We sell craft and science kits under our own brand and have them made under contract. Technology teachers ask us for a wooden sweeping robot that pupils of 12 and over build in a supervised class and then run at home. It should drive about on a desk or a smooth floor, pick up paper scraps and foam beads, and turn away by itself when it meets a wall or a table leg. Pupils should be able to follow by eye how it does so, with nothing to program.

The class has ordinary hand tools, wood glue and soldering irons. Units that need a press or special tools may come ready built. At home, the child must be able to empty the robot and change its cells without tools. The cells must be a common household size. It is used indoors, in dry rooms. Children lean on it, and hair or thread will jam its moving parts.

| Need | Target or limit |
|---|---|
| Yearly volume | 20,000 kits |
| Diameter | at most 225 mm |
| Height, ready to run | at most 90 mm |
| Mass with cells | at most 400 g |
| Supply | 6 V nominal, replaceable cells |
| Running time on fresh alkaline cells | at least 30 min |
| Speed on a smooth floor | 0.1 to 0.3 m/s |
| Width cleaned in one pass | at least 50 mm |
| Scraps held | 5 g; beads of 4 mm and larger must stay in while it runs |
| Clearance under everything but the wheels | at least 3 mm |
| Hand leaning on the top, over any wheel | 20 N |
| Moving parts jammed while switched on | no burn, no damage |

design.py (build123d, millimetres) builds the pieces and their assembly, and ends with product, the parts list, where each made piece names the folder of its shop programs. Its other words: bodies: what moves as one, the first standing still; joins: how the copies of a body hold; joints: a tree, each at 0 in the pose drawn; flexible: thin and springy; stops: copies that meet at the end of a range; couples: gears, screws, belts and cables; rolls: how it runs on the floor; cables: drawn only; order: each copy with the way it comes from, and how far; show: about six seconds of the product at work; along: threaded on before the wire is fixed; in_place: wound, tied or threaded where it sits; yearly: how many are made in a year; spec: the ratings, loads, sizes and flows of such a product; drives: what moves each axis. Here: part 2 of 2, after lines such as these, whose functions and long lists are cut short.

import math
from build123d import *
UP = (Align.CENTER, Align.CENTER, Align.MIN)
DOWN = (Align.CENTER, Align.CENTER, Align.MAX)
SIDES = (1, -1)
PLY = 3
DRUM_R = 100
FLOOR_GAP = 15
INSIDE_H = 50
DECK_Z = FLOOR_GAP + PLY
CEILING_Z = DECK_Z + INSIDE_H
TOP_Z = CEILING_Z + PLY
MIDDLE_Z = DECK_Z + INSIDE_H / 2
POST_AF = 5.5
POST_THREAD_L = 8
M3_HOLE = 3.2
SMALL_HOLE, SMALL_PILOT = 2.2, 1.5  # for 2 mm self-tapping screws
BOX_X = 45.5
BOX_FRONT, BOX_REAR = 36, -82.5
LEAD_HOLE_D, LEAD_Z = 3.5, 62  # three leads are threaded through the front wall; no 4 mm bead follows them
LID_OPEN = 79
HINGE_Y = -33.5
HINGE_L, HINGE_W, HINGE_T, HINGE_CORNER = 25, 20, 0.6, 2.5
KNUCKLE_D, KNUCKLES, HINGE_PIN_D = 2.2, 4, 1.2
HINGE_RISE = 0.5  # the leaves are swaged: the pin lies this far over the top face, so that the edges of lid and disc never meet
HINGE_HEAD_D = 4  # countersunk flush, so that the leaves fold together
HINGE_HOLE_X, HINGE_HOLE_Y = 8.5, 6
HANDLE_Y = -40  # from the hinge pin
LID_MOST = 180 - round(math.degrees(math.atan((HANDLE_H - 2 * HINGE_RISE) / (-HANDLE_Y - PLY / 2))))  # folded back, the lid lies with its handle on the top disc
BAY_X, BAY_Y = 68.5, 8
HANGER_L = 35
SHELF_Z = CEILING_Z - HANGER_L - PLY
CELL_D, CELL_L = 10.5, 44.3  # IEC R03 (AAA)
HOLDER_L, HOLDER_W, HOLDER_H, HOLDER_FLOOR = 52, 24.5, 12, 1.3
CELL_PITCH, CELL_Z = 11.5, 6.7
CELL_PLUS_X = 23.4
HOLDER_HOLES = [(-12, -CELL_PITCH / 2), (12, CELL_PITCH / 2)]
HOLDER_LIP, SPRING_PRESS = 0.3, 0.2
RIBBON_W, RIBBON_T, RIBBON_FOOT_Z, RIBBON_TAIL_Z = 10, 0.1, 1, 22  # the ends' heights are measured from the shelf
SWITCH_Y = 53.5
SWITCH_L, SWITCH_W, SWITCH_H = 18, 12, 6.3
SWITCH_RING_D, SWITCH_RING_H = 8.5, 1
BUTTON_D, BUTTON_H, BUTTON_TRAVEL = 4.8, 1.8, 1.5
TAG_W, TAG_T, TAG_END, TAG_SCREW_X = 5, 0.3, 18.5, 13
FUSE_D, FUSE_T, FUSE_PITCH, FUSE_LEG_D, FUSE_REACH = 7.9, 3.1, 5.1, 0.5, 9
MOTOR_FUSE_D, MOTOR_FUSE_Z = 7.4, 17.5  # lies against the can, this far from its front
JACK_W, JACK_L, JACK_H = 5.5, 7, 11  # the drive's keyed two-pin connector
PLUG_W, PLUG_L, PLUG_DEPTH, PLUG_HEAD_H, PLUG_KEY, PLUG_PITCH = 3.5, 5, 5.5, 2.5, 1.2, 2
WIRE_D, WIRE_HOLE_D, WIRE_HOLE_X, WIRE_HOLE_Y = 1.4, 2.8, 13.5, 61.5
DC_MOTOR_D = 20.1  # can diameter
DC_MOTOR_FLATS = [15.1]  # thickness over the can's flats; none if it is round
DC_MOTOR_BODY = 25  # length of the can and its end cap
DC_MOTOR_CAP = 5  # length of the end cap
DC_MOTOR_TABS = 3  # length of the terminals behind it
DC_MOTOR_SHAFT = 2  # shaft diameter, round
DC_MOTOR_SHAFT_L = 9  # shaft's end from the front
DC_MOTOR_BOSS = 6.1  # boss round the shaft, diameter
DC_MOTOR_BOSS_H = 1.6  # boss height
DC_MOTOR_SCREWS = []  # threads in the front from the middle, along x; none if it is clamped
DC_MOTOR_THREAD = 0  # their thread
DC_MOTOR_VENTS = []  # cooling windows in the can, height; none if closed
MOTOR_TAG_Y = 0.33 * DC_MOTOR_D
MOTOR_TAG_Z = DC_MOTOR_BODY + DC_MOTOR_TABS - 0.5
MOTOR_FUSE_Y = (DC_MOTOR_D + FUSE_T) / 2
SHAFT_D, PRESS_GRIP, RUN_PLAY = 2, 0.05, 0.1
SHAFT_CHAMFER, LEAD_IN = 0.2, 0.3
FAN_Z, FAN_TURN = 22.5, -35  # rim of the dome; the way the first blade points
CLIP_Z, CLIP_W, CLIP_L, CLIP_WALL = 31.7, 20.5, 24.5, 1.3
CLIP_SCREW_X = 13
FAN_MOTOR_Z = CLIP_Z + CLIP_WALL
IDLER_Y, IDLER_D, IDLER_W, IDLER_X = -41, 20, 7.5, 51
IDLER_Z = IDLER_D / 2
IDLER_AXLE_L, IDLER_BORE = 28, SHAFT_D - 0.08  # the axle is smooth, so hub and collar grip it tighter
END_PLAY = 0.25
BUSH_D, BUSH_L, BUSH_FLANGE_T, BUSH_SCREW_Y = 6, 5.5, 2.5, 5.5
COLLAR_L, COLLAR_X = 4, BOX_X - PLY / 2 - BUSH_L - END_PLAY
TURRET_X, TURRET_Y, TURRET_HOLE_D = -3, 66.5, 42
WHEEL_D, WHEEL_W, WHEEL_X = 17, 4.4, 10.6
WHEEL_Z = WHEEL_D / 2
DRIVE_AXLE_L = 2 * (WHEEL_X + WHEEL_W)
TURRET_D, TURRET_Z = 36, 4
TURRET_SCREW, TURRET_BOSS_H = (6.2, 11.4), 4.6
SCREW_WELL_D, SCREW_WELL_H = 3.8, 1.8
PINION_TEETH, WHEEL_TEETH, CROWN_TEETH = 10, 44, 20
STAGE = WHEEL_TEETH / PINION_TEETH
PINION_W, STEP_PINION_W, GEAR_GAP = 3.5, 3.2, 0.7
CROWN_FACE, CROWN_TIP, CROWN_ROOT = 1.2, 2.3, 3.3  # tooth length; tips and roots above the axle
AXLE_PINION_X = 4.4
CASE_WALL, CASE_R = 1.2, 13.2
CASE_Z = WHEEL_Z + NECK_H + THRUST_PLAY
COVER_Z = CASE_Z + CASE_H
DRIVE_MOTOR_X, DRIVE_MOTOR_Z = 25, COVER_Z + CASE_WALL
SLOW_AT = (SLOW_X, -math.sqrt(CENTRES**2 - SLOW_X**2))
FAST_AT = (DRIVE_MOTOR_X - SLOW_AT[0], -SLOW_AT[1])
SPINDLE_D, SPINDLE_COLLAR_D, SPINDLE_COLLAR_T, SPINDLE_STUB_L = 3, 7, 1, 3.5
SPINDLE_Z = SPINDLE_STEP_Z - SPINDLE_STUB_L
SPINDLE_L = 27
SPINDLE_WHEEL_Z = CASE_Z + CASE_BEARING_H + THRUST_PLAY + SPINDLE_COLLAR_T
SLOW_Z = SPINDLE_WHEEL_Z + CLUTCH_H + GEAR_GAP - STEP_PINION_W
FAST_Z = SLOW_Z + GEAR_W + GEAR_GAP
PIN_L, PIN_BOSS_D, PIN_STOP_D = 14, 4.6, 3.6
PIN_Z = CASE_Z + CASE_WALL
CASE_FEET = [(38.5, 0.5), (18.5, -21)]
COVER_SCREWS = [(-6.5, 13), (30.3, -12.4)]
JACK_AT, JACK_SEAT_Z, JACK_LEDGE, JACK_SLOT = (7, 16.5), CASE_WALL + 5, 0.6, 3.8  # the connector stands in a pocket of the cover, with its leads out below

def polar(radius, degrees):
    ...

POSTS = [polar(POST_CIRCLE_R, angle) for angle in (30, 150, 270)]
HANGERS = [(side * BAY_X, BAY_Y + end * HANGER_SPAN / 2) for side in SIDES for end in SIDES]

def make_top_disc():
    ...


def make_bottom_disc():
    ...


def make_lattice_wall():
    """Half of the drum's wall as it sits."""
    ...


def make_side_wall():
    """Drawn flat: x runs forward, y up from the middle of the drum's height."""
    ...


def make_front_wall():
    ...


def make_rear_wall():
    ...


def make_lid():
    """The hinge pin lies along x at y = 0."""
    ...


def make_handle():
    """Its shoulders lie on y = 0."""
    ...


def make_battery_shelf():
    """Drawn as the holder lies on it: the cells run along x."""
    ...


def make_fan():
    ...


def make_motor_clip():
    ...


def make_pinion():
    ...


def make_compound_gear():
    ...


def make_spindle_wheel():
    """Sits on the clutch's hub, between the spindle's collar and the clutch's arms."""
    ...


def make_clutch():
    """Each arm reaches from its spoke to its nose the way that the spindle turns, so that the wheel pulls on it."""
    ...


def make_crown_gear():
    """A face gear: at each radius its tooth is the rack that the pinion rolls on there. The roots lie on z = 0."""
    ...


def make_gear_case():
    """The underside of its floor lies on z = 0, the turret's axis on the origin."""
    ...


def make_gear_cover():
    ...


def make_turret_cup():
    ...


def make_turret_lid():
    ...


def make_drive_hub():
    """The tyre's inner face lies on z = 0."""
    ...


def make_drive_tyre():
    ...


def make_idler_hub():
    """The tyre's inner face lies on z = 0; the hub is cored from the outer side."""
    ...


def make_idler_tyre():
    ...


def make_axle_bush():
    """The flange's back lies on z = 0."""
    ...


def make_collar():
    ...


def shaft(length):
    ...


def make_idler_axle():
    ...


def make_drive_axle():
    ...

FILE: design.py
def make_spindle():
    """Knurled on its stub, for the crown gear, and over its collar, for the clutch."""
    with BuildPart() as spindle:
        Cylinder(SHAFT_D / 2, SPINDLE_STUB_L, align=UP)
        with Locations((0, 0, SPINDLE_STUB_L)):
            Cylinder(SPINDLE_D / 2, SPINDLE_L - SPINDLE_STUB_L, align=UP)
        with Locations((0, 0, SPINDLE_WHEEL_Z - SPINDLE_Z)):
            Cylinder(SPINDLE_COLLAR_D / 2, SPINDLE_COLLAR_T, align=DOWN)
        ends = spindle.edges().filter_by(GeomType.CIRCLE).sort_by(Axis.Z)
        chamfer([ends[0], ends[-1], *[edge for edge in ends if edge.radius > SPINDLE_D]], SHAFT_CHAMFER)
    return spindle.part


# ---------------------------------------------------------------- bought parts


def make_gear_pin():
    return shaft(PIN_L)


def dc_motor_helper(width, top, length):
    with BuildSketch(Plane.XY.offset(top)) as outline:
        Circle(width / 2)
        for flats in DC_MOTOR_FLATS:
            Rectangle(width + 1, flats + width - DC_MOTOR_D, mode=Mode.INTERSECT)
    return extrude(outline.sketch, -length)


def make_dc_motor_motor():
    top = Align.CENTER, Align.CENTER, Align.MAX
    with BuildPart() as motor:
        add(dc_motor_helper(DC_MOTOR_D, 0, DC_MOTOR_BODY - DC_MOTOR_CAP))
        fillet(motor.faces().sort_by(Axis.Z)[-1].edges(), 0.9)  # the can is drawn from sheet
        add(dc_motor_helper(DC_MOTOR_D - 1, DC_MOTOR_CAP - DC_MOTOR_BODY, DC_MOTOR_CAP))  # plastic end cap
        Cylinder(DC_MOTOR_BOSS / 2, DC_MOTOR_BOSS_H, align=(Align.CENTER, Align.CENTER, Align.MIN))
        Cylinder(DC_MOTOR_SHAFT / 2 + 0.02, 2 * DC_MOTOR_BOSS_H + 2, mode=Mode.SUBTRACT)
        with Locations((0, 0, -DC_MOTOR_BODY)):
            Cylinder(DC_MOTOR_BOSS / 2, DC_MOTOR_TABS / 2, align=top)  # rear bearing
        with Locations((-DC_MOTOR_D * 0.33, 0, -DC_MOTOR_BODY), (DC_MOTOR_D * 0.33, 0, -DC_MOTOR_BODY)):
            Box(0.4, DC_MOTOR_D * 0.1, DC_MOTOR_TABS, align=top)  # terminals
        for x in DC_MOTOR_SCREWS:
            with Locations((x, 0, 0)):
                Cylinder(DC_MOTOR_THREAD / 2, 6, mode=Mode.SUBTRACT)
        for high in DC_MOTOR_VENTS:
            with Locations((0, DC_MOTOR_D / 2, -high), (0, -DC_MOTOR_D / 2, -high)):
                Box(DC_MOTOR_D * 0.35, 4, high, mode=Mode.SUBTRACT)
    return motor.part


def make_dc_motor_shaft():
    with BuildPart() as shaft:
        with Locations((0, 0, -DC_MOTOR_BOSS_H - 0.9)):
            Cylinder(DC_MOTOR_SHAFT / 2, DC_MOTOR_SHAFT_L + DC_MOTOR_BOSS_H + 0.9, align=(Align.CENTER, Align.CENTER, Align.MIN))
        chamfer(shaft.edges().group_by(Axis.Z)[-1], 0.2)
    return shaft.part


def make_holder():
    """An open tray for two AAA cells, which lie along x and snap in past its lips; its leads leave at -x."""
    room = HOLDER_L - 3
    with BuildPart() as tray:
        with BuildSketch():
            RectangleRounded(HOLDER_L, HOLDER_W, 1)
        extrude(amount=HOLDER_H)
        with BuildSketch(Plane.YZ):
            with Locations(*[(side * CELL_PITCH / 2, CELL_Z) for side in SIDES]):
                Circle(CELL_Z - HOLDER_FLOOR)
                Rectangle(CELL_D - 2 * HOLDER_LIP, HOLDER_H, align=(Align.CENTER, Align.MIN))
                with Locations((0, HOLDER_FLOOR - CELL_Z)):
                    Rectangle(6.4, 2, align=(Align.CENTER, Align.MIN))
            with Locations((0, HOLDER_H)):
                Rectangle(CELL_PITCH, 2 * 2.5)
        extrude(amount=room / 2, both=True, mode=Mode.SUBTRACT)
        with Locations((room / 2 - 1, 0, HOLDER_FLOOR), (1 - room / 2, 0, HOLDER_FLOOR)):  # seats of the contact plates
            Box(2, HOLDER_W - 3, HOLDER_H, align=UP, mode=Mode.SUBTRACT)
        with Locations(*[(x, y, HOLDER_FLOOR) for x, y in HOLDER_HOLES]):
            CounterSinkHole(M3_HOLE / 2, 2.8, counter_sink_angle=90)
        with Locations((0, 0, HOLDER_H / 2)):  # room for fingers
            Box(HOLDER_L / 2, 2 * HOLDER_W, HOLDER_H, align=UP, mode=Mode.SUBTRACT)
        with Locations(*[(-HOLDER_L / 2, side * CELL_PITCH / 2, CELL_Z) for side in SIDES]):
            Cylinder(1, 4, rotation=(0, 90, 0), mode=Mode.SUBTRACT)
    return tray.part


def make_pull_ribbon():
    """As it lies in its holder: stuck to the tray's side, then under one cell, over the ridge, under the other cell and out."""
    lies = (CELL_D / 2 + CELL_Z - HOLDER_FLOOR) / 2  # midway between cell and tray
    turns = [-(HOLDER_W + RIBBON_T) / 2, *[side * CELL_PITCH / 2 + way * lies for side in (-1, 1) for way in (-1, 1)]]
    with BuildPart() as ribbon:
        with BuildSketch(Plane.YZ):
            with BuildLine():
                for side in SIDES:
                    y = [at - side * (-1)**k * RIBBON_T / 2 for k, at in enumerate(turns)]
                    Line((y[0], RIBBON_FOOT_Z), (y[0], CELL_Z))
                    for k in range(len(y) - 1):
                        ThreePointArc((y[k], CELL_Z), ((y[k] + y[k + 1]) / 2, CELL_Z + (-1)**k * (y[k + 1] - y[k]) / 2), (y[k + 1], CELL_Z))
                    Line((y[-1], CELL_Z), (y[-1], RIBBON_TAIL_Z))
                for at, z in ((turns[0], RIBBON_FOOT_Z), (turns[-1], RIBBON_TAIL_Z)):
                    Line((at - RIBBON_T / 2, z), (at + RIBBON_T / 2, z))
            make_face()
        extrude(amount=RIBBON_W / 2, both=True)
    return ribbon.part


def make_holder_contacts():
    """Plates, plus studs and conical springs as the cells squeeze them; two rivets carry the leads."""
    plate = HOLDER_L / 2 - 1.7
    squeezed, coils, wire_r = plate - (CELL_L - CELL_PLUS_X), 6, 0.4
    with BuildPart() as spring:
        with BuildSketch(Plane.XZ):
            with Locations(*[(3.2 - 0.3 * k, 0.3 + (squeezed - 0.3 - wire_r + SPRING_PRESS) * k / (coils - 1)) for k in range(coils)]):
                Circle(wire_r)
        revolve(axis=Axis.Z)
    with BuildPart() as contacts:
        with Locations((plate, 0, CELL_Z + 1)):
            Box(0.4, CELL_PITCH, 3)
        for way in SIDES:
            y = way * CELL_PITCH / 2
            with Locations((plate, y, CELL_Z), (-plate, y, CELL_Z)):
                Box(0.4, 8.4, 7.4)
            with Locations(Location((way * CELL_PLUS_X, y, CELL_Z), (0, 90 * way, 0))):
                Cylinder(1.7, plate - CELL_PLUS_X, align=UP)
            with Locations(Location((-way * plate, y, CELL_Z), (0, 90 * way, 0))):
                add(spring.part)
            with Locations(Location((-plate, y, CELL_Z), (0, -90, 0))):
                Cylinder(1, 2.7, align=UP)
    return contacts.part


def make_cell():
    with BuildPart() as cell:
        Cylinder(CELL_D / 2, CELL_L - 1.2, align=UP)
        chamfer(cell.edges().filter_by(GeomType.CIRCLE), 0.4)
        Cylinder(1.85, CELL_L, align=UP)
    return cell.part


def make_fuse():
    """A radial disc; its two legs point to -y, and the end of one lies on the origin."""
    with BuildPart() as fuse:
        with Locations((FUSE_PITCH / 2, FUSE_REACH)):
            Cylinder(FUSE_D / 2, FUSE_T)
        fillet(fuse.edges().filter_by(GeomType.CIRCLE), 1)
        with Locations((0, 0), (FUSE_PITCH, 0)):
            Cylinder(FUSE_LEG_D / 2, FUSE_REACH, rotation=(-90, 0, 0), align=UP)
    return fuse.part


def make_motor_fuse():
    """Stands against the can of a motor whose front lies on z = 0; one leg is bent over to the terminal on +y, the other takes the lead."""
    with BuildPart() as fuse:
        with Locations((0, MOTOR_FUSE_Y, MOTOR_FUSE_Z)):
            Cylinder(MOTOR_FUSE_D / 2, FUSE_T, rotation=(90, 0, 0))
        fillet(fuse.edges().filter_by(GeomType.CIRCLE), 1)
        with Locations((-FUSE_PITCH / 2, MOTOR_FUSE_Y, MOTOR_FUSE_Z)):
            Cylinder(FUSE_LEG_D / 2, MOTOR_TAG_Z - MOTOR_FUSE_Z, align=UP)
        with BuildLine():
            x = FUSE_PITCH / 2
            FilletPolyline((x, MOTOR_FUSE_Y, MOTOR_FUSE_Z), (x, MOTOR_FUSE_Y, MOTOR_TAG_Z), (x, MOTOR_TAG_Y, MOTOR_TAG_Z), (DC_MOTOR_D * 0.05, MOTOR_TAG_Y, MOTOR_TAG_Z), radius=1)
        with BuildSketch(Plane.XY.offset(MOTOR_FUSE_Z)):
            with Locations((x, MOTOR_FUSE_Y)):
                Circle(FUSE_LEG_D / 2)
        sweep()
    return fuse.part


def plug_outline(grow):
    """A rib on one side lets the plug in one way round only."""
    with BuildSketch() as outline:
        Rectangle(PLUG_W + grow, PLUG_L + grow)
        with Locations((-PLUG_W / 2, 0)):
            Rectangle(PLUG_KEY + grow, PLUG_KEY + grow)
    return outline.sketch


def make_drive_socket():
    with BuildPart() as socket:
        Box(JACK_W, JACK_L, JACK_H, align=UP)
        with BuildSketch(Plane.XY.offset(JACK_H)):
            add(plug_outline(0))
        extrude(amount=-PLUG_DEPTH, mode=Mode.SUBTRACT)
    return socket.part


def make_drive_plug():
    """Its head seats on z = 0."""
    with BuildPart() as plug:
        extrude(plug_outline(0.02), -PLUG_DEPTH)
        chamfer(plug.edges().group_by(Axis.Z)[0], LEAD_IN)
        Box(JACK_W - 1, JACK_L - 1, PLUG_HEAD_H, align=UP)
    return plug.part


def make_switch():
    with BuildPart() as body:
        with BuildSketch():
            RectangleRounded(SWITCH_L, SWITCH_W, 0.8)
            with GridLocations(SWITCH_L / 2 + 1, SWITCH_W, 2, 2):
                Circle(1, mode=Mode.SUBTRACT)
        extrude(amount=SWITCH_H)
        Cylinder(SWITCH_RING_D / 2, SWITCH_H + SWITCH_RING_H, align=UP)
        with Locations((0, 0, SWITCH_H - 1)):
            Cylinder(BUTTON_D / 2 + 0.1, SWITCH_H, align=UP, mode=Mode.SUBTRACT)
            Cylinder(BUTTON_D / 2 + 0.8, BUTTON_TRAVEL + 1, align=DOWN, mode=Mode.SUBTRACT)
    return body.part


def make_switch_button():
    with BuildPart() as button:
        with Locations((0, 0, SWITCH_H - 1)):
            Cylinder(BUTTON_D / 2, 1 + SWITCH_RING_H + BUTTON_H, align=UP)
            fillet(button.edges().group_by(Axis.Z)[-1], 0.6)
            Cylinder(BUTTON_D / 2 + 0.7, 1, align=DOWN)
    return button.part


def make_switch_tag():
    """One of the switch's two terminals: it comes down the end face and lies flat, with a screw hole and an eye for the wire."""
    with BuildPart() as tag:
        with BuildSketch():
            with Locations(((SWITCH_L / 2 + TAG_END) / 2, 0)):
                RectangleRounded(TAG_END - SWITCH_L / 2, TAG_W, 0.8)
            with Locations((TAG_SCREW_X, 0)):
                Circle(SMALL_HOLE / 2, mode=Mode.SUBTRACT)
            with Locations((TAG_END - 1.5, 0)):
                Circle(0.6, mode=Mode.SUBTRACT)
        extrude(amount=TAG_T)
        with Locations((SWITCH_L / 2 + TAG_T / 2, 0, 0)):
            Box(TAG_T, TAG_W - 2, SWITCH_H - 2, align=UP)
    return tag.part


def hinge_leaf(side):
    """A leaf toward +y or -y with every other knuckle; the pin lies on the x axis."""
    pitch = HINGE_L / KNUCKLES
    with BuildPart() as leaf:
        with BuildSketch(Plane.XY.offset(-HINGE_RISE)):
            RectangleRounded(HINGE_L, HINGE_W, HINGE_CORNER)
            with Locations((0, side * (KNUCKLE_D / 2 + 0.4 - HINGE_W / 2))):
                Rectangle(2 * HINGE_L, HINGE_W, mode=Mode.SUBTRACT)
        extrude(amount=HINGE_T)
        with Locations(*[(x * HINGE_HOLE_X, side * HINGE_HOLE_Y, HINGE_T - HINGE_RISE) for x in SIDES]):
            CounterSinkHole(SMALL_HOLE / 2, HINGE_HEAD_D / 2, counter_sink_angle=90)
        for k in range(0 if side > 0 else 1, KNUCKLES, 2):
            with Locations(((k + 0.5) * pitch - HINGE_L / 2, 0, 0)):
                Cylinder(KNUCKLE_D / 2, pitch - 0.15, rotation=(0, 90, 0))
                with Locations((0, side * (KNUCKLE_D + HINGE_PIN_D) / 2, -HINGE_RISE)):
                    Box(pitch - 0.15, KNUCKLE_D - 0.4, HINGE_T, align=UP)
    return leaf.part


def make_hinge_fixed_leaf():
    with BuildPart() as leaf:
        add(hinge_leaf(1))
        Cylinder(HINGE_PIN_D / 2, HINGE_L, rotation=(0, 90, 0))
    return leaf.part


def make_hinge_moving_leaf():
    with BuildPart() as leaf:
        add(hinge_leaf(-1))
        Cylinder(HINGE_PIN_D / 2, HINGE_L, rotation=(0, 90, 0), mode=Mode.SUBTRACT)  # rolled close on the pin, so that it drags
    return leaf.part


def post(length):
    with BuildPart() as pillar:
        with BuildSketch():
            RegularPolygon(POST_AF / 2, 6, major_radius=False)
        extrude(amount=length)
        with Locations((0, 0, 0), (0, 0, length - POST_THREAD_L)):
            Cylinder(1.5, POST_THREAD_L, align=UP, mode=Mode.SUBTRACT)
    return pillar.part


def make_post():
    return post(INSIDE_H)


def make_hanger():
    return post(HANGER_L)


def cross_recess(d, head_d, top):
    with BuildPart() as recess:
        for turn in (0, 90):
            with BuildSketch(Plane.XZ.rotated((0, 0, turn))):
                with Locations((0, top - 0.25 * d)):
                    Trapezoid(0.55 * head_d, 0.5 * d, 60, rotation=180)
            extrude(amount=0.11 * d, both=True)
    return recess.part


def screw(d, length, head_d, head_h, point):
    """A pan head screw with a cross recess; the head stands on z = 0."""
    with BuildPart() as bolt:
        with BuildSketch(Plane.XZ) as section:
            tip = d / 2 - min(point, 0.4 * d)
            Polygon((0, 0), (0, -length), (tip, -length), (d / 2, point - length), (d / 2, 0), align=None)
            Rectangle(head_d / 2, head_h, align=(Align.MIN, Align.MIN))
            fillet(section.vertices().group_by(Axis.Y)[-1].sort_by(Axis.X)[-1], 0.6 * head_h)
        revolve(axis=Axis.Z)
        add(cross_recess(d, head_d, head_h), mode=Mode.SUBTRACT)
    return bolt.part


def make_hinge_screw():
    """Countersunk; the top of its head lies on z = 0."""
    with BuildPart() as bolt:
        with BuildSketch(Plane.XZ):
            Polygon((0, 0), (0, -6), (0.1, -6), (1, -3.6), (1, -1), (HINGE_HEAD_D / 2, 0), align=None)
        revolve(axis=Axis.Z)
        add(cross_recess(2, HINGE_HEAD_D, 0), mode=Mode.SUBTRACT)
    return bolt.part


def make_post_screw():
    return screw(3, 10, 5.6, 2.4, 0.35)


def make_case_screw():
    return screw(2, 10, 3.8, 1.66, 1.6)


def make_long_screw():
    return screw(2, 8, 3.8, 1.66, 1.6)


def make_bush_screw():
    return screw(2, 7, 3.8, 1.66, 1.6)


def make_short_screw():
    return screw(2, 5, 3.8, 1.66, 1.6)


def make_tiny_screw():
    return screw(1.7, 6, 3.2, 1.41, 1.36)


def make_holder_screw():
    with BuildPart() as bolt:
        Cylinder(1.25, 8, align=DOWN)
        Cone(1.25, 2.8, 1.55, align=DOWN)
        with BuildSketch():
            RegularPolygon(0.75, 6, major_radius=False)
        extrude(amount=-1, mode=Mode.SUBTRACT)
    return bolt.part


def make_holder_nut():
    with BuildPart() as nut:
        with BuildSketch():
            RegularPolygon(2.5, 6, major_radius=False)
            Circle(1.25, mode=Mode.SUBTRACT)
        extrude(amount=2)
        with BuildSketch(Plane.XY.offset(2)):  # crown with the nylon ring
            Circle(2.3)
            Circle(1.25, mode=Mode.SUBTRACT)
        extrude(amount=0.75)
    return nut.part


# ---------------------------------------------------------------- places


def meshed(turn, teeth, at, other_teeth, other_at):
    """How far the other gear is turned when its teeth lie in the gaps of this one."""
    line = math.degrees(math.atan2(other_at[1] - at[1], other_at[0] - at[0]))
    return line + 180 + (180 + (line - turn) * teeth) / other_teeth


SLOW_TURN = meshed(0, WHEEL_TEETH, (0, 0), PINION_TEETH, SLOW_AT)
FAST_TURN = meshed(SLOW_TURN, WHEEL_TEETH, SLOW_AT, PINION_TEETH, FAST_AT)
MOTOR_TURN = meshed(FAST_TURN, WHEEL_TEETH, FAST_AT, PINION_TEETH, (DRIVE_MOTOR_X, 0))
FLIP = Rot(180, 0, 0)
SHAFT_DOWN = Rot(180, 0, 90)
DRIVE = Pos(TURRET_X, TURRET_Y)
HINGE_Z = TOP_Z + HINGE_RISE
HINGE = Pos(0, HINGE_Y, HINGE_Z)
LID = HINGE * Rot(-LID_OPEN, 0, 0)
SWITCH = Pos(0, SWITCH_Y, TOP_Z)
MOTORS = [Pos(0, 0, FAN_MOTOR_Z), DRIVE * Pos(DRIVE_MOTOR_X, 0, DRIVE_MOTOR_Z)]
JACK = DRIVE * Pos(*JACK_AT, COVER_Z + JACK_SEAT_Z)
BAYS = [Plane((side * BAY_X, BAY_Y, SHELF_Z), x_dir=(0, -1, 0), z_dir=(0, 0, -1)).location for side in SIDES]


def outward(side, x, y, z):
    """A place x out to the right or left, whose z axis points further out and whose x axis runs along the robot."""
    return Plane((side * x, y, z), x_dir=(0, 1, 0), z_dir=(side, 0, 0)).location


def holder_lead(side, pole):
    return side * BAY_X + pole * CELL_PITCH / 2, BAY_Y + HOLDER_L / 2 + 1, SHELF_Z - CELL_Z


if __name__ == "__main__":
    lattice_wall, side_wall, shelf = make_lattice_wall(), make_side_wall(), make_battery_shelf()
    motor, motor_shaft, pinion, compound_gear = make_dc_motor_motor(), make_dc_motor_shaft(), make_pinion(), make_compound_gear()
    post_screw, long_screw, short_screw, tiny_screw = make_post_screw(), make_long_screw(), make_short_screw(), make_tiny_screw()
    assembly = Compound(children=[
        Pos(0, 0, FLOOR_GAP) * make_bottom_disc(),  # Bottom disc-1
        Pos(0, 0, CEILING_Z) * make_top_disc(),  # Top disc-1
        *[Location((0, 0, MIDDLE_Z), (0, 0, turn)) * lattice_wall for turn in (-90, 90)],  # Lattice wall
        *[outward(1, side * BOX_X - PLY / 2, 0, MIDDLE_Z) * side_wall for side in SIDES],  # Side wall
        Location((0, BOX_FRONT + PLY / 2, MIDDLE_Z), (90, 0, 0)) * make_front_wall(),  # Front wall-1
        Location((0, BOX_REAR + PLY / 2, MIDDLE_Z), (90, 0, 0)) * make_rear_wall(),  # Rear wall-1
        *[Pos(x, y, DECK_Z) * make_post() for x, y in POSTS],  # Post
        *[Pos(x, y, TOP_Z) * post_screw for x, y in POSTS],  # Top screw
        *[Pos(x, y, FLOOR_GAP) * FLIP * post_screw for x, y in POSTS],  # Bottom screw
        LID * Pos(0, 0, -HINGE_RISE - PLY) * make_lid(),  # Lid-1
        LID * Location((0, HANDLE_Y + PLY / 2, -HINGE_RISE), (90, 0, 0)) * make_handle(),  # Handle-1
        HINGE * make_hinge_fixed_leaf(),  # Hinge fixed leaf-1
        LID * make_hinge_moving_leaf(),  # Hinge moving leaf-1
        *[leaf * Pos(side * HINGE_HOLE_X, way * HINGE_HOLE_Y, HINGE_T - HINGE_RISE) * make_hinge_screw() for leaf, way in ((HINGE, 1), (LID, -1)) for side in SIDES],  # Hinge screw
        SWITCH * make_switch(),  # Switch-1
        SWITCH * make_switch_button(),  # Switch button-1
        *[SWITCH * Rot(0, 0, turn) * make_switch_tag() for turn in (0, 180)],  # Switch terminal
        *[SWITCH * Pos(side * TAG_SCREW_X, 0, TAG_T) * short_screw for side in SIDES],  # Switch screw
        *[Pos(x, y, SHELF_Z + PLY) * make_hanger() for x, y in HANGERS],  # Hanger
        *[Pos(x, y, TOP_Z) * post_screw for x, y in HANGERS],  # Hanger screw
        *[Pos(x, y, SHELF_Z) * FLIP * post_screw for x, y in HANGERS],  # Shelf screw
        *[bay * Pos(0, 0, -PLY) * shelf for bay in BAYS],  # Battery shelf
        *[bay * make_holder() for bay in BAYS],  # Battery holder
        *[bay * make_holder_contacts() for bay in BAYS],  # Holder contacts
        *[bay * make_pull_ribbon() for bay in BAYS],  # Pull ribbon
        *[bay * Pos(x, y, HOLDER_FLOOR) * make_holder_screw() for bay in BAYS for x, y in HOLDER_HOLES],  # Holder screw
        *[bay * Pos(x, y, -PLY) * FLIP * make_holder_nut() for bay in BAYS for x, y in HOLDER_HOLES],  # Holder nut
        *[bay * Location((way * (CELL_PLUS_X - CELL_L), way * CELL_PITCH / 2, CELL_Z), (0, 90 * way, 0)) * make_cell() for bay in BAYS for way in SIDES],  # Cell
        Pos(*holder_lead(-1, 1)) * make_fuse(),  # Fuse-1
        Pos(0, 0, CLIP_Z) * make_motor_clip(),  # Motor clip-1
        *[Pos(side * CLIP_SCREW_X, 0, TOP_Z) * long_screw for side in SIDES],  # Clip screw
        MOTORS[0] * SHAFT_DOWN * motor,  # Fan motor-1
        MOTORS[0] * SHAFT_DOWN * motor_shaft,  # Fan motor shaft-1
        Location((0, 0, FAN_Z), (0, 0, FAN_TURN)) * make_fan(),  # Fan-1
        *[outward(side, BOX_X - PLY / 2, IDLER_Y, IDLER_Z) * FLIP * make_axle_bush() for side in SIDES],  # Axle bush
        *[outward(side, BOX_X + PLY / 2, IDLER_Y + end * BUSH_SCREW_Y, IDLER_Z) * make_bush_screw() for side in SIDES for end in SIDES],  # Bush screw
        *[outward(side, IDLER_X + IDLER_W - IDLER_AXLE_L, IDLER_Y, IDLER_Z) * make_idler_axle() for side in SIDES],  # Idler axle
        *[outward(side, IDLER_X, IDLER_Y, IDLER_Z) * make_idler_hub() for side in SIDES],  # Idler hub
        *[outward(side, IDLER_X, IDLER_Y, IDLER_Z) * make_idler_tyre() for side in SIDES],  # Idler tyre
        *[outward(side, COLLAR_X, IDLER_Y, IDLER_Z) * FLIP * make_collar() for side in SIDES],  # Collar
        DRIVE * Pos(0, 0, CASE_Z) * make_gear_case(),  # Gear case-1
        *[DRIVE * Pos(x, y, CASE_Z + CASE_WALL) * make_case_screw() for x, y in CASE_FEET],  # Case screw
        DRIVE * Pos(0, 0, COVER_Z) * make_gear_cover(),  # Gear cover-1
        *[DRIVE * Pos(x, y, DRIVE_MOTOR_Z) * tiny_screw for x, y in COVER_SCREWS],  # Cover screw
        MOTORS[1] * SHAFT_DOWN * motor,  # Drive motor-1
        MOTORS[1] * SHAFT_DOWN * motor_shaft,  # Drive motor shaft-1
        *[place * make_motor_fuse() for place in MOTORS],  # Motor fuse
        JACK * make_drive_socket(),  # Drive socket-1
        JACK * Pos(0, 0, JACK_H) * make_drive_plug(),  # Drive plug-1
        DRIVE * Location((DRIVE_MOTOR_X, 0, DRIVE_MOTOR_Z - DC_MOTOR_BOSS_H - END_PLAY - PINION_W), (0, 0, MOTOR_TURN)) * pinion,  # Pinion-1
        *[DRIVE * Pos(x, y, PIN_Z) * make_gear_pin() for x, y in (FAST_AT, SLOW_AT)],  # Gear pin
        DRIVE * Location((*FAST_AT, FAST_Z), (0, 0, FAST_TURN)) * compound_gear,  # Compound gear-1
        DRIVE * Location((*SLOW_AT, SLOW_Z), (0, 0, SLOW_TURN)) * compound_gear,  # Compound gear-2
        DRIVE * Pos(0, 0, SPINDLE_WHEEL_Z) * make_spindle_wheel(),  # Spindle wheel-1
        DRIVE * Pos(0, 0, SPINDLE_WHEEL_Z) * make_clutch(),  # Clutch-1
        DRIVE * Pos(0, 0, SPINDLE_Z) * make_spindle(),  # Spindle-1
        DRIVE * Pos(0, 0, WHEEL_Z + CROWN_ROOT) * make_crown_gear(),  # Crown gear-1
        DRIVE * Pos(0, 0, TURRET_Z) * make_turret_cup(),  # Turret cup-1
        DRIVE * Pos(0, 0, WHEEL_Z) * make_turret_lid(),  # Turret lid-1
        DRIVE * Pos(*TURRET_SCREW, TURRET_Z + SCREW_WELL_H) * FLIP * tiny_screw,  # Turret screw-1
        DRIVE * outward(1, -DRIVE_AXLE_L / 2, 0, WHEEL_Z) * make_drive_axle(),  # Drive axle-1
        DRIVE * outward(1, AXLE_PINION_X, 0, WHEEL_Z) * Rot(0, 0, 90) * pinion,  # Pinion-2
        *[DRIVE * outward(side, WHEEL_X, 0, WHEEL_Z) * make_drive_hub() for side in SIDES],  # Drive hub
        *[DRIVE * outward(side, WHEEL_X, 0, WHEEL_Z) * make_drive_tyre() for side in SIDES],  # Drive tyre
    ])


# ---------------------------------------------------------------- product


def made(name, material, finish):
    return {name: {"folder": name.lower().replace(" ", "_"), "material": material, "finish": finish}}


def copies(name, count):
    return [f"{name}-{k + 1}" for k in range(count)]


def standoff(length):
    threads = [{"male": False, "d": 3, "pitch": 0.5, "from": [0, 0, z], "to": [0, 0, z + POST_THREAD_L]} for z in (0, length - POST_THREAD_L)]
    return {"bought": f"hexagon standoff M3 x {length}, female-female, nylon", "material": "PA6", "finish": "black plastic", "grams": round(0.028 * length, 1), "threads": threads}


def hinge(name, on, at, axis, **more):
    return {"name": name, "type": "hinge", "on": on, "moves": name, "at": list(at), "axis": axis, **more}


def put(names, way=None, travel=30):
    return {"put": names.split(", ") if isinstance(names, str) else names, **({"from": way, "travel": travel} if way else {})}

def wire(colour, *points):
    """A lead through points, heading at each from the one before to the one after."""
    ways = [Vector(points[min(k + 1, len(points) - 1)]) - Vector(points[max(k - 1, 0)]) for k in range(len(points))]
    return {"d": WIRE_D, "finish": f"{colour} plastic", "through": [["frame", list(point), list(way.normalized())] for point, way in zip(points, ways)]}


def switch_lead(side):
    """From the terminal's eye over the disc and down through its hole."""
    eye = TAG_END - 1.5
    return [(side * eye, SWITCH_Y, TOP_Z + TAG_T + 0.3), (side * (eye + 0.8), SWITCH_Y + 3.5, TOP_Z + 1.8), (side * (WIRE_HOLE_X + 1.7), WIRE_HOLE_Y - 0.7, TOP_Z + 2),
            (side * WIRE_HOLE_X, WIRE_HOLE_Y, TOP_Z - 0.5), (side * WIRE_HOLE_X, WIRE_HOLE_Y, CEILING_Z - 1)]


def motor_tag(motor):
    """The terminal that takes the return lead."""
    return tuple((motor * Pos(0, -MOTOR_TAG_Y, MOTOR_TAG_Z)).position)


def motor_fuse_leg(motor):
    return tuple((motor * Pos(-FUSE_PITCH / 2, MOTOR_FUSE_Y, MOTOR_TAG_Z)).position)


def jack_lead(pole, *heights):
    """In line with a pin of the drive's connector, so far above the socket's foot."""
    return [tuple((JACK * Pos(0, -pole * PLUG_PITCH / 2, height)).position) for height in heights]


def lead_hole(lane):
    """Three leads run straight through the front wall's hole in a bundle, lane 0 on top; from outside the box to inside."""
    x, z = polar((WIRE_D + 0.2) / math.sqrt(3), 90 - 120 * lane)
    return [(x, BOX_FRONT + way, LEAD_Z + z) for way in (5, 2, -2, -5)]


FAN_MOTOR, DRIVE_MOTOR = MOTORS
PLUG_TOP = JACK_H + PLUG_HEAD_H
X, Y, Z, NX, NZ = [1, 0, 0], [0, 1, 0], [0, 0, 1], [-1, 0, 0], [0, 0, -1]
OFF_LID = [0, *polar(1, 90 - LID_OPEN)]
MOTOR = {"bought": "small brushed DC motor 130, 6 V, 12500 rpm", "material": "steel"}
HOLDER = "snap-in battery holder 2 x AAA with solder rivets, 3 V"
PUSH_SWITCH = "latching push switch KAN-28, 18 x 12, 1.5 A"
LID_HINGE = {"bought": f"brass friction hinge {HINGE_L} x {HINGE_W} x {HINGE_T}, swaged and countersunk, drag 0.01 N m", "material": "brass", "finish": "brass", "grams": 1.3}
BLACK_M3 = {"bought": "ISO7045 M3x10", "finish": "blackened steel"}
MOTOR_TORQUE, MOTOR_STALL, MOTOR_RPM, FAN_RPM = 0.0007, 0.0036, 10000, 8400  # N m; speeds under load, at the 5.2 V that cells and fuses leave
CLUTCH_SLIP = 0.055  # N m, with 10 N on a tooth of the crown gear
MESH = 0.9  # efficiency of one stage
DRIVE_GAIN = (STAGE * MESH)**3


product = {
    "name": "Plywood sweeping robot kit",
    "yearly": 20000,
    "pieces": {
        **made("Bottom disc", "plywood", "plywood"), **made("Top disc", "plywood", "plywood"), **made("Lattice wall", "plywood", "plywood"),
        **made("Side wall", "plywood", "plywood"), **made("Front wall", "plywood", "plywood"), **made("Rear wall", "plywood", "plywood"),
        **made("Lid", "plywood", "plywood"), **made("Handle", "plywood", "plywood"), **made("Battery shelf", "plywood", "plywood"),
        **made("Fan", "PP", "#f2c412 plastic"), **made("Motor clip", "ABS", "#f2c412 plastic"),
        **made("Gear case", "ABS", "#dfe7e8 plastic"), **made("Gear cover", "ABS", "#dfe7e8 plastic"),  # a clear grade, to show the gears
        **made("Turret cup", "ABS", "black plastic"), **made("Turret lid", "acetal (POM)", "black plastic"),
        **made("Pinion", "acetal (POM)", "white plastic"), **made("Compound gear", "acetal (POM)", "white plastic"),
        **made("Spindle wheel", "acetal (POM)", "white plastic"), **made("Crown gear", "acetal (POM)", "white plastic"),
        **made("Clutch", "acetal (POM)", "white plastic"),
        **made("Drive hub", "PP", "#8c2418 plastic"), **made("Drive tyre", "rubber NR", "black rubber"),
        **made("Idler hub", "PP", "white plastic"), **made("Idler tyre", "rubber NR", "black rubber"),
        **made("Axle bush", "acetal (POM)", "white plastic"), **made("Collar", "acetal (POM)", "white plastic"),
        **made("Spindle", "bolt steel 23MnB4", "nickel"), **made("Drive axle", "bolt steel 23MnB4", "nickel"),
        **made("Idler axle", "spring steel", "nickel"),
        "Gear pin": {"bought": f"ISO2338 2x{PIN_L}"},
        "Fan motor": {**MOTOR, "finish": "zinc steel", "grams": 16.6}, "Fan motor shaft": {**MOTOR, "finish": "steel", "grams": 0.27},
        "Drive motor": {**MOTOR, "finish": "zinc steel", "grams": 16.6}, "Drive motor shaft": {**MOTOR, "finish": "steel", "grams": 0.27},
        "Battery holder": {"bought": HOLDER, "material": "black plastic", "finish": "black plastic", "grams": 4.4},
        "Holder contacts": {"bought": HOLDER, "material": "spring steel, nickel plated", "finish": "nickel", "grams": 0.7, "flexible": True},
        "Cell": {"bought": "CELL AAA", "finish": "#262458 paint", "grams": 11},
        "Pull ribbon": {"bought": "nylon ribbon 10 x 0.1 x 58, self-adhesive at one end", "material": "PA6", "finish": "red plastic", "grams": 0.1, "flexible": True},
        "Fuse": {"bought": "resettable PTC fuse, radial, holds 0.5 A, trips at 1 A", "material": "epoxy", "finish": "#d8b030 plastic", "grams": 0.3},
        "Motor fuse": {"bought": "resettable PTC fuse, radial, holds 0.3 A, trips at 0.6 A", "material": "epoxy", "finish": "#d8b030 plastic", "grams": 0.3},
        "Drive socket": {"bought": "keyed wire-to-wire socket, 2 pins, 2 mm pitch, 2 A", "material": "PA6", "finish": "white plastic", "grams": 0.4},
        "Drive plug": {"bought": "keyed crimp plug, 2 pins, 2 mm pitch, 2 A", "material": "PA6", "finish": "white plastic", "grams": 0.2},
        "Switch": {"bought": PUSH_SWITCH, "material": "PA6", "finish": "black plastic", "grams": 1.4},
        "Switch button": {"bought": PUSH_SWITCH, "material": "PA6", "finish": "black plastic", "grams": 0.1},
        "Switch terminal": {"bought": PUSH_SWITCH, "material": "brass", "finish": "nickel", "grams": 0.15},
        "Hinge fixed leaf": LID_HINGE, "Hinge moving leaf": LID_HINGE,
        "Post": standoff(INSIDE_H), "Hanger": standoff(HANGER_L),
        "Top screw": BLACK_M3, "Bottom screw": BLACK_M3, "Hanger screw": BLACK_M3, "Shelf screw": BLACK_M3,
        "Hinge screw": {"bought": "WOOD 2x6", "finish": "brass"}, "Switch screw": {"bought": "TAPPING 2x5", "finish": "nickel"},
        "Clip screw": {"bought": "TAPPING 2x8", "finish": "blackened steel"}, "Bush screw": {"bought": "TAPPING 2x7", "finish": "nickel"},
        "Case screw": {"bought": "TAPPING 2x10", "finish": "nickel"},
        "Holder screw": {"bought": "ISO10642 M2.5x8"}, "Holder nut": {"bought": "ISO10511 M2.5"},
        "Cover screw": {"bought": "TAPPING 1.7x6", "finish": "blackened steel"}, "Turret screw": {"bought": "TAPPING 1.7x6", "finish": "blackened steel"},
    },
    "bodies": {
        "frame": ["Bottom disc-1"],
        "fan": ["Fan-1", "Fan motor shaft-1"],
        "turret": ["Turret cup-1", "Turret lid-1", "Turret screw-1"],
        "drive wheels": ["Drive axle-1", "Pinion-2", *copies("Drive hub", 2), *copies("Drive tyre", 2)],
        "spindle": ["Spindle-1", "Clutch-1", "Spindle wheel-1", "Crown gear-1"],
        "slow gear": ["Compound gear-2"],
        "fast gear": ["Compound gear-1"],
        "drive rotor": ["Drive motor shaft-1", "Pinion-1"],
        "right idler": ["Idler axle-1", "Idler hub-1", "Idler tyre-1", "Collar-1"],
        "left idler": ["Idler axle-2", "Idler hub-2", "Idler tyre-2", "Collar-2"],
        "lid": ["Lid-1", "Handle-1", "Hinge moving leaf-1", "Hinge screw-3", "Hinge screw-4"],
        "button": ["Switch button-1"],
    },
    "joins": [
        ["Handle-1", "Lid-1", "glue"],
        *[[f"Pull ribbon-{k}", f"Battery holder-{k}", "glue"] for k in (1, 2)],
        # each rim tab is squeezed between two spring fingers of the disc
        *[[wall, disc, "press"] for wall in copies("Lattice wall", 2) for disc in ("Bottom disc-1", "Top disc-1")],
        ["Fuse-1", "Holder contacts-2", "solder"], ["Motor fuse-1", "Fan motor-1", "solder"], ["Motor fuse-2", "Drive motor-1", "solder"],
        ["Drive socket-1", "Gear cover-1", "press"], ["Drive plug-1", "Drive socket-1", "press"],
        *[[pin, "Gear case-1", "press"] for pin in copies("Gear pin", 2)],
        ["Fan motor-1", "Motor clip-1", "press"], ["Fan-1", "Fan motor shaft-1", "press"],
        ["Drive motor-1", "Gear cover-1", "snap"], ["Pinion-1", "Drive motor shaft-1", "press"],
        ["Clutch-1", "Spindle-1", "press"], ["Crown gear-1", "Spindle-1", "press"], ["Pinion-2", "Drive axle-1", "press"],
        *[[f"{outer}-{k}", inner.format(k), "press"] for k in (1, 2) for outer, inner in (
            ("Drive hub", "Drive axle-1"), ("Drive tyre", "Drive hub-{}"), ("Idler hub", "Idler axle-{}"), ("Idler tyre", "Idler hub-{}"), ("Collar", "Idler axle-{}"))],
        *[[cell, f"Battery holder-{k // 2 + 1}", "snap"] for k, cell in enumerate(copies("Cell", 4))],
    ],
    "joints": [
        hinge("fan", "frame", (0, 0, FAN_Z), NZ),
        # A differential. Held straight by the scrub of its tyres, the turret lags by as much as the spindle turns, and the wheels roll;
        # once the robot is held back by 0.5 N, it swings round with the spindle.
        hinge("spindle", "frame", (TURRET_X, TURRET_Y, CASE_Z), Z),
        hinge("turret", "spindle", (TURRET_X, TURRET_Y, CASE_Z), Z),
        hinge("drive wheels", "turret", (TURRET_X, TURRET_Y, WHEEL_Z), NX),
        hinge("slow gear", "frame", (TURRET_X + SLOW_AT[0], TURRET_Y + SLOW_AT[1], SLOW_Z), Z),
        hinge("fast gear", "frame", (TURRET_X + FAST_AT[0], TURRET_Y + FAST_AT[1], FAST_Z), Z),
        hinge("drive rotor", "frame", (TURRET_X + DRIVE_MOTOR_X, TURRET_Y, DRIVE_MOTOR_Z), Z),
        hinge("right idler", "frame", (BOX_X, IDLER_Y, IDLER_Z), NX),
        hinge("left idler", "frame", (-BOX_X, IDLER_Y, IDLER_Z), NX),
        hinge("lid", "frame", (0, HINGE_Y, HINGE_Z), NX, range=[-LID_OPEN, LID_MOST - LID_OPEN], holds_by=["Hinge fixed leaf-1", "Hinge moving leaf-1"]),
        {"name": "button", "type": "slide", "on": "frame", "moves": "button", "at": [0, SWITCH_Y, TOP_Z + SWITCH_H], "axis": NZ, "range": [0, BUTTON_TRAVEL]},
    ],
    "stops": [
        {"joint": "lid", "at": -LID_OPEN, "between": ["Lid-1", "Side wall-1"]},
        {"joint": "lid", "at": LID_MOST - LID_OPEN, "between": ["Handle-1", "Top disc-1"]},
        *[{"joint": "button", "at": at, "between": ["Switch button-1", "Switch-1"]} for at in (0, BUTTON_TRAVEL)],
    ],
    "couples": [
        {"follows": "turret", "drive": "drive wheels", "ratio": -PINION_TEETH / CROWN_TEETH, "between": ["Crown gear-1", "Pinion-2"]},
        {"follows": "slow gear", "drive": "spindle", "ratio": -STAGE, "between": ["Compound gear-2", "Spindle wheel-1"]},
        {"follows": "fast gear", "drive": "slow gear", "ratio": -STAGE, "between": ["Compound gear-1", "Compound gear-2"]},
        {"follows": "drive rotor", "drive": "fast gear", "ratio": -STAGE, "between": ["Pinion-1", "Compound gear-1"]},
    ],
    "drives": [
        {"joint": "fan", "by": ["Fan motor-1", "Fan motor shaft-1"], "rated": MOTOR_TORQUE, "peak": MOTOR_STALL, "speed": 6 * FAN_RPM},
        # 117 rpm at the spindle: 235 rpm and 0.2 m/s at the wheels, or the turret's swing when they stall. With both held, the clutch slips
        {"joint": "spindle", "by": ["Drive motor-1", "Drive motor shaft-1"], "rated": round(MOTOR_TORQUE * DRIVE_GAIN, 3), "peak": CLUTCH_SLIP,
         "speed": round(6 * MOTOR_RPM / STAGE**3)},
    ],
    "rolls": {"along": Y, "wheels": [["drive wheels", "Drive tyre-1", "Drive tyre-2"], ["right idler", "Idler tyre-1"], ["left idler", "Idler tyre-2"]], "driven_by": "drive wheels"},
    # Supply: one 6 V rail from four AAA cells in series, through the main fuse (holds 0.5 A) and the latching switch, which stops both motors.
    # Fan motor 0.25 A and drive motor 0.15 A lie in parallel on it, each behind a fuse of its own that holds 0.3 A and trips at 0.6 A.
    # A jammed motor draws 0.67 A from fresh cells; on weak ones the heat of its can trips the fuse that lies against it.
    "cables": [
        # right plus to left minus
        wire("red", holder_lead(1, 1), (73, 42, 23.5), (65, 47, 27), (52, 44, 37), (30, 41, 48), (-30, 41, 48), (-48, 52, 38), (-63, 55, 28), (-73, 45, 24), holder_lead(-1, -1)),
        # left plus, through the main fuse, to the switch
        wire("red", *switch_lead(-1), (-15, 60, 61), (-23, 55, 56), (-40, 50, 48), (-50, 43, 34), (-53, 38, 26), tuple(Vector(holder_lead(-1, 1)) + (FUSE_PITCH, 0, 0))),
        # switch to the fan motor's fuse
        wire("red", *switch_lead(1), (13, 60, 63), (11.5, 57, 61), (8, 52, 61), (3, 46, 62), *lead_hole(0), (-1, 21, 62), motor_fuse_leg(FAN_MOTOR)),
        # fan motor back to the right minus
        wire("black", motor_tag(FAN_MOTOR), (2.5, -1, 63), (3, 10, 64), (2, 22, 62.5), *lead_hole(1)[::-1], (4, 47, 59.5), (14, 48, 55), (33, 48, 50), (52, 52, 38), (60, 45, 25), holder_lead(1, -1)),
        # on to the drive's plug, with a loop to plug it by, and back to the right minus; nothing else crosses from the top half to the bottom one
        wire("red", motor_fuse_leg(FAN_MOTOR), (-3.5, 20, 61), *lead_hole(-1)[::-1], (-2.5, 48, 61), (2, 56, 58), (6.5, 65, 59), (5.5, 72, 63), (4.5, 77, 64), (4, 81, 61.5), *jack_lead(1, PLUG_TOP + 2, PLUG_TOP)),
        wire("black", *jack_lead(-1, PLUG_TOP, PLUG_TOP + 2), (5.5, 85, 61.5), (9, 86, 64), (16, 87, 64), (28, 84, 59), (42, 75, 49), (55, 62, 36), (62, 47, 23), holder_lead(1, -1)),
        # socket to the drive motor's fuse, and back
        wire("red", *jack_lead(1, 0), (6, 82, 39.5), (9, 82, 38.3), (12.5, 82, 39.5), (14.5, 81.5, 43), (15.5, 80.5, 51), (16.5, 79.5, 60), motor_fuse_leg(DRIVE_MOTOR)),
        wire("black", *jack_lead(-1, 0), (6, 84, 39.5), (9, 84, 38.3), (13, 84, 38.8), (21, 84, 42), (32, 78, 49), (36, 67, 57), (31, 59, 63), motor_tag(DRIVE_MOTOR)),
    ],
    "order": [
        # The top half is built and wired upside down, with the box in place, so that no lead crosses a joint
        put("Top disc-1"),
        put("Switch-1, Switch button-1, Switch terminal-1, Switch terminal-2", Z), put(copies("Switch screw", 2), Z),
        {"group": "hatch", "steps": [put("Lid-1"), put("Handle-1", OFF_LID), put("Hinge fixed leaf-1, Hinge moving leaf-1", OFF_LID), put("Hinge screw-3, Hinge screw-4", OFF_LID)]},
        put("@hatch", Z), put("Hinge screw-1, Hinge screw-2", Z),
        put(copies("Hanger", 4), NZ), put(copies("Hanger screw", 4), Z), put(copies("Post", 3), NZ), put(copies("Top screw", 3), Z),
        *[step for k in (1, 2) for step in (
            {"group": f"bay {k}", "steps": [
                put(f"Battery shelf-{k}"), put(f"Battery holder-{k}, Holder contacts-{k}", NZ),
                put(f"Holder screw-{2 * k - 1}, Holder screw-{2 * k}", NZ), put(f"Holder nut-{2 * k - 1}, Holder nut-{2 * k}", Z, 10),
                put(f"Pull ribbon-{k}", NZ)]},
            put(f"@bay {k}", NZ))],
        put(copies("Shelf screw", 4), NZ), put("Fuse-1", NZ),
        {"group": "blower", "steps": [put("Motor clip-1"), put("Fan motor-1, Fan motor shaft-1", Z, 50), put("Fan-1", NZ), put("Motor fuse-1", Y)]},
        put("@blower", NZ), put(copies("Clip screw", 2), Z),
        {"group": "box", "steps": [put("Front wall-1, Rear wall-1"), put("Side wall-1", X), put("Side wall-2", NX)]},
        put("@box", NZ, 70),
        # The clutch is pressed down to the collar with the spindle in a nest. The crown gear is pressed up to the step
        # with the spindle's top end on an anvil, while case and turret are both still open
        {"group": "main shaft", "steps": [put("Spindle-1"), put("Spindle wheel-1", Z), put("Clutch-1", Z)]},
        {"group": "wheel set", "steps": [put("Drive axle-1"), put("Pinion-2", X), put("Drive hub-1", X), put("Drive hub-2", NX), put("Drive tyre-1", X), put("Drive tyre-2", NX)]},
        {"group": "geared motor", "steps": [put("Drive motor-1, Drive motor shaft-1"), put("Gear cover-1", NZ, 50), put("Pinion-1", NZ), put("Motor fuse-2", Y), put("Drive socket-1", Z)]},
        {"group": "drive", "steps": [
            put("Gear case-1"), put(copies("Gear pin", 2), Z), put("@main shaft", Z), put("Turret lid-1", NZ), put("Crown gear-1", NZ),
            put("@wheel set", NZ), put("Turret cup-1", NZ), put("Turret screw-1", NZ),
            put("Compound gear-2", Z), put("Compound gear-1", Z), put("@geared motor", Z), put(copies("Cover screw", 2), Z)]},
        {"group": "base", "steps": [put("Bottom disc-1"), put("@drive", Z), put(copies("Case screw", 2), Z, 50)]},
        # The discs meet on the box's loose tabs and the posts; the drum's side is still open, to plug in the drive
        put("@base", NZ, 80), put(copies("Bottom screw", 3), NZ), put("Drive plug-1", Z, 8),
        *[step for k, out, inward in ((1, X, NX), (2, NX, X)) for step in (
            put(f"Axle bush-{k}", inward, 10), put(f"Bush screw-{2 * k - 1}, Bush screw-{2 * k}", out, 10),
            {"group": f"idler {k}", "steps": [put(f"Idler hub-{k}"), put(f"Idler tyre-{k}", out, 10)]},
            put(f"@idler {k}", NZ), put(f"Idler axle-{k}", inward), put(f"Collar-{k}", inward, 12))],
        # With its cells in, the robot runs once while its gears can be seen
        put(copies("Cell", 4), NZ),
        # The strips are wound round last and peeled off first, one tab at a time, from the rim inward
        *[{"put": [wall], "in_place": "wound"} for wall in copies("Lattice wall", 2)],
    ],
    "show": [
        {"move": {"lid": -LID_OPEN}, "seconds": 0.8},
        {"move": {"button": BUTTON_TRAVEL}, "seconds": 0.2},
        {"move": {"button": 0}, "seconds": 0.2},
        {"move": {"fan": 1800, "spindle": 450, "drive wheels": 900}, "seconds": 1.4, "steady": True},
        {"move": {"fan": 3240, "spindle": 810}, "seconds": 1.1, "steady": True},
        {"move": {"fan": 4680, "spindle": 1170, "drive wheels": 1620}, "seconds": 1.1, "steady": True},
        {"move": {"button": BUTTON_TRAVEL}, "seconds": 0.2},
        {"move": {"button": 0, "lid": 0}, "seconds": 1},
    ],
    "spec": {"grams": 320, "volts": 6, "size": [2 * DRUM_R, 2 * DRUM_R, None]},
}
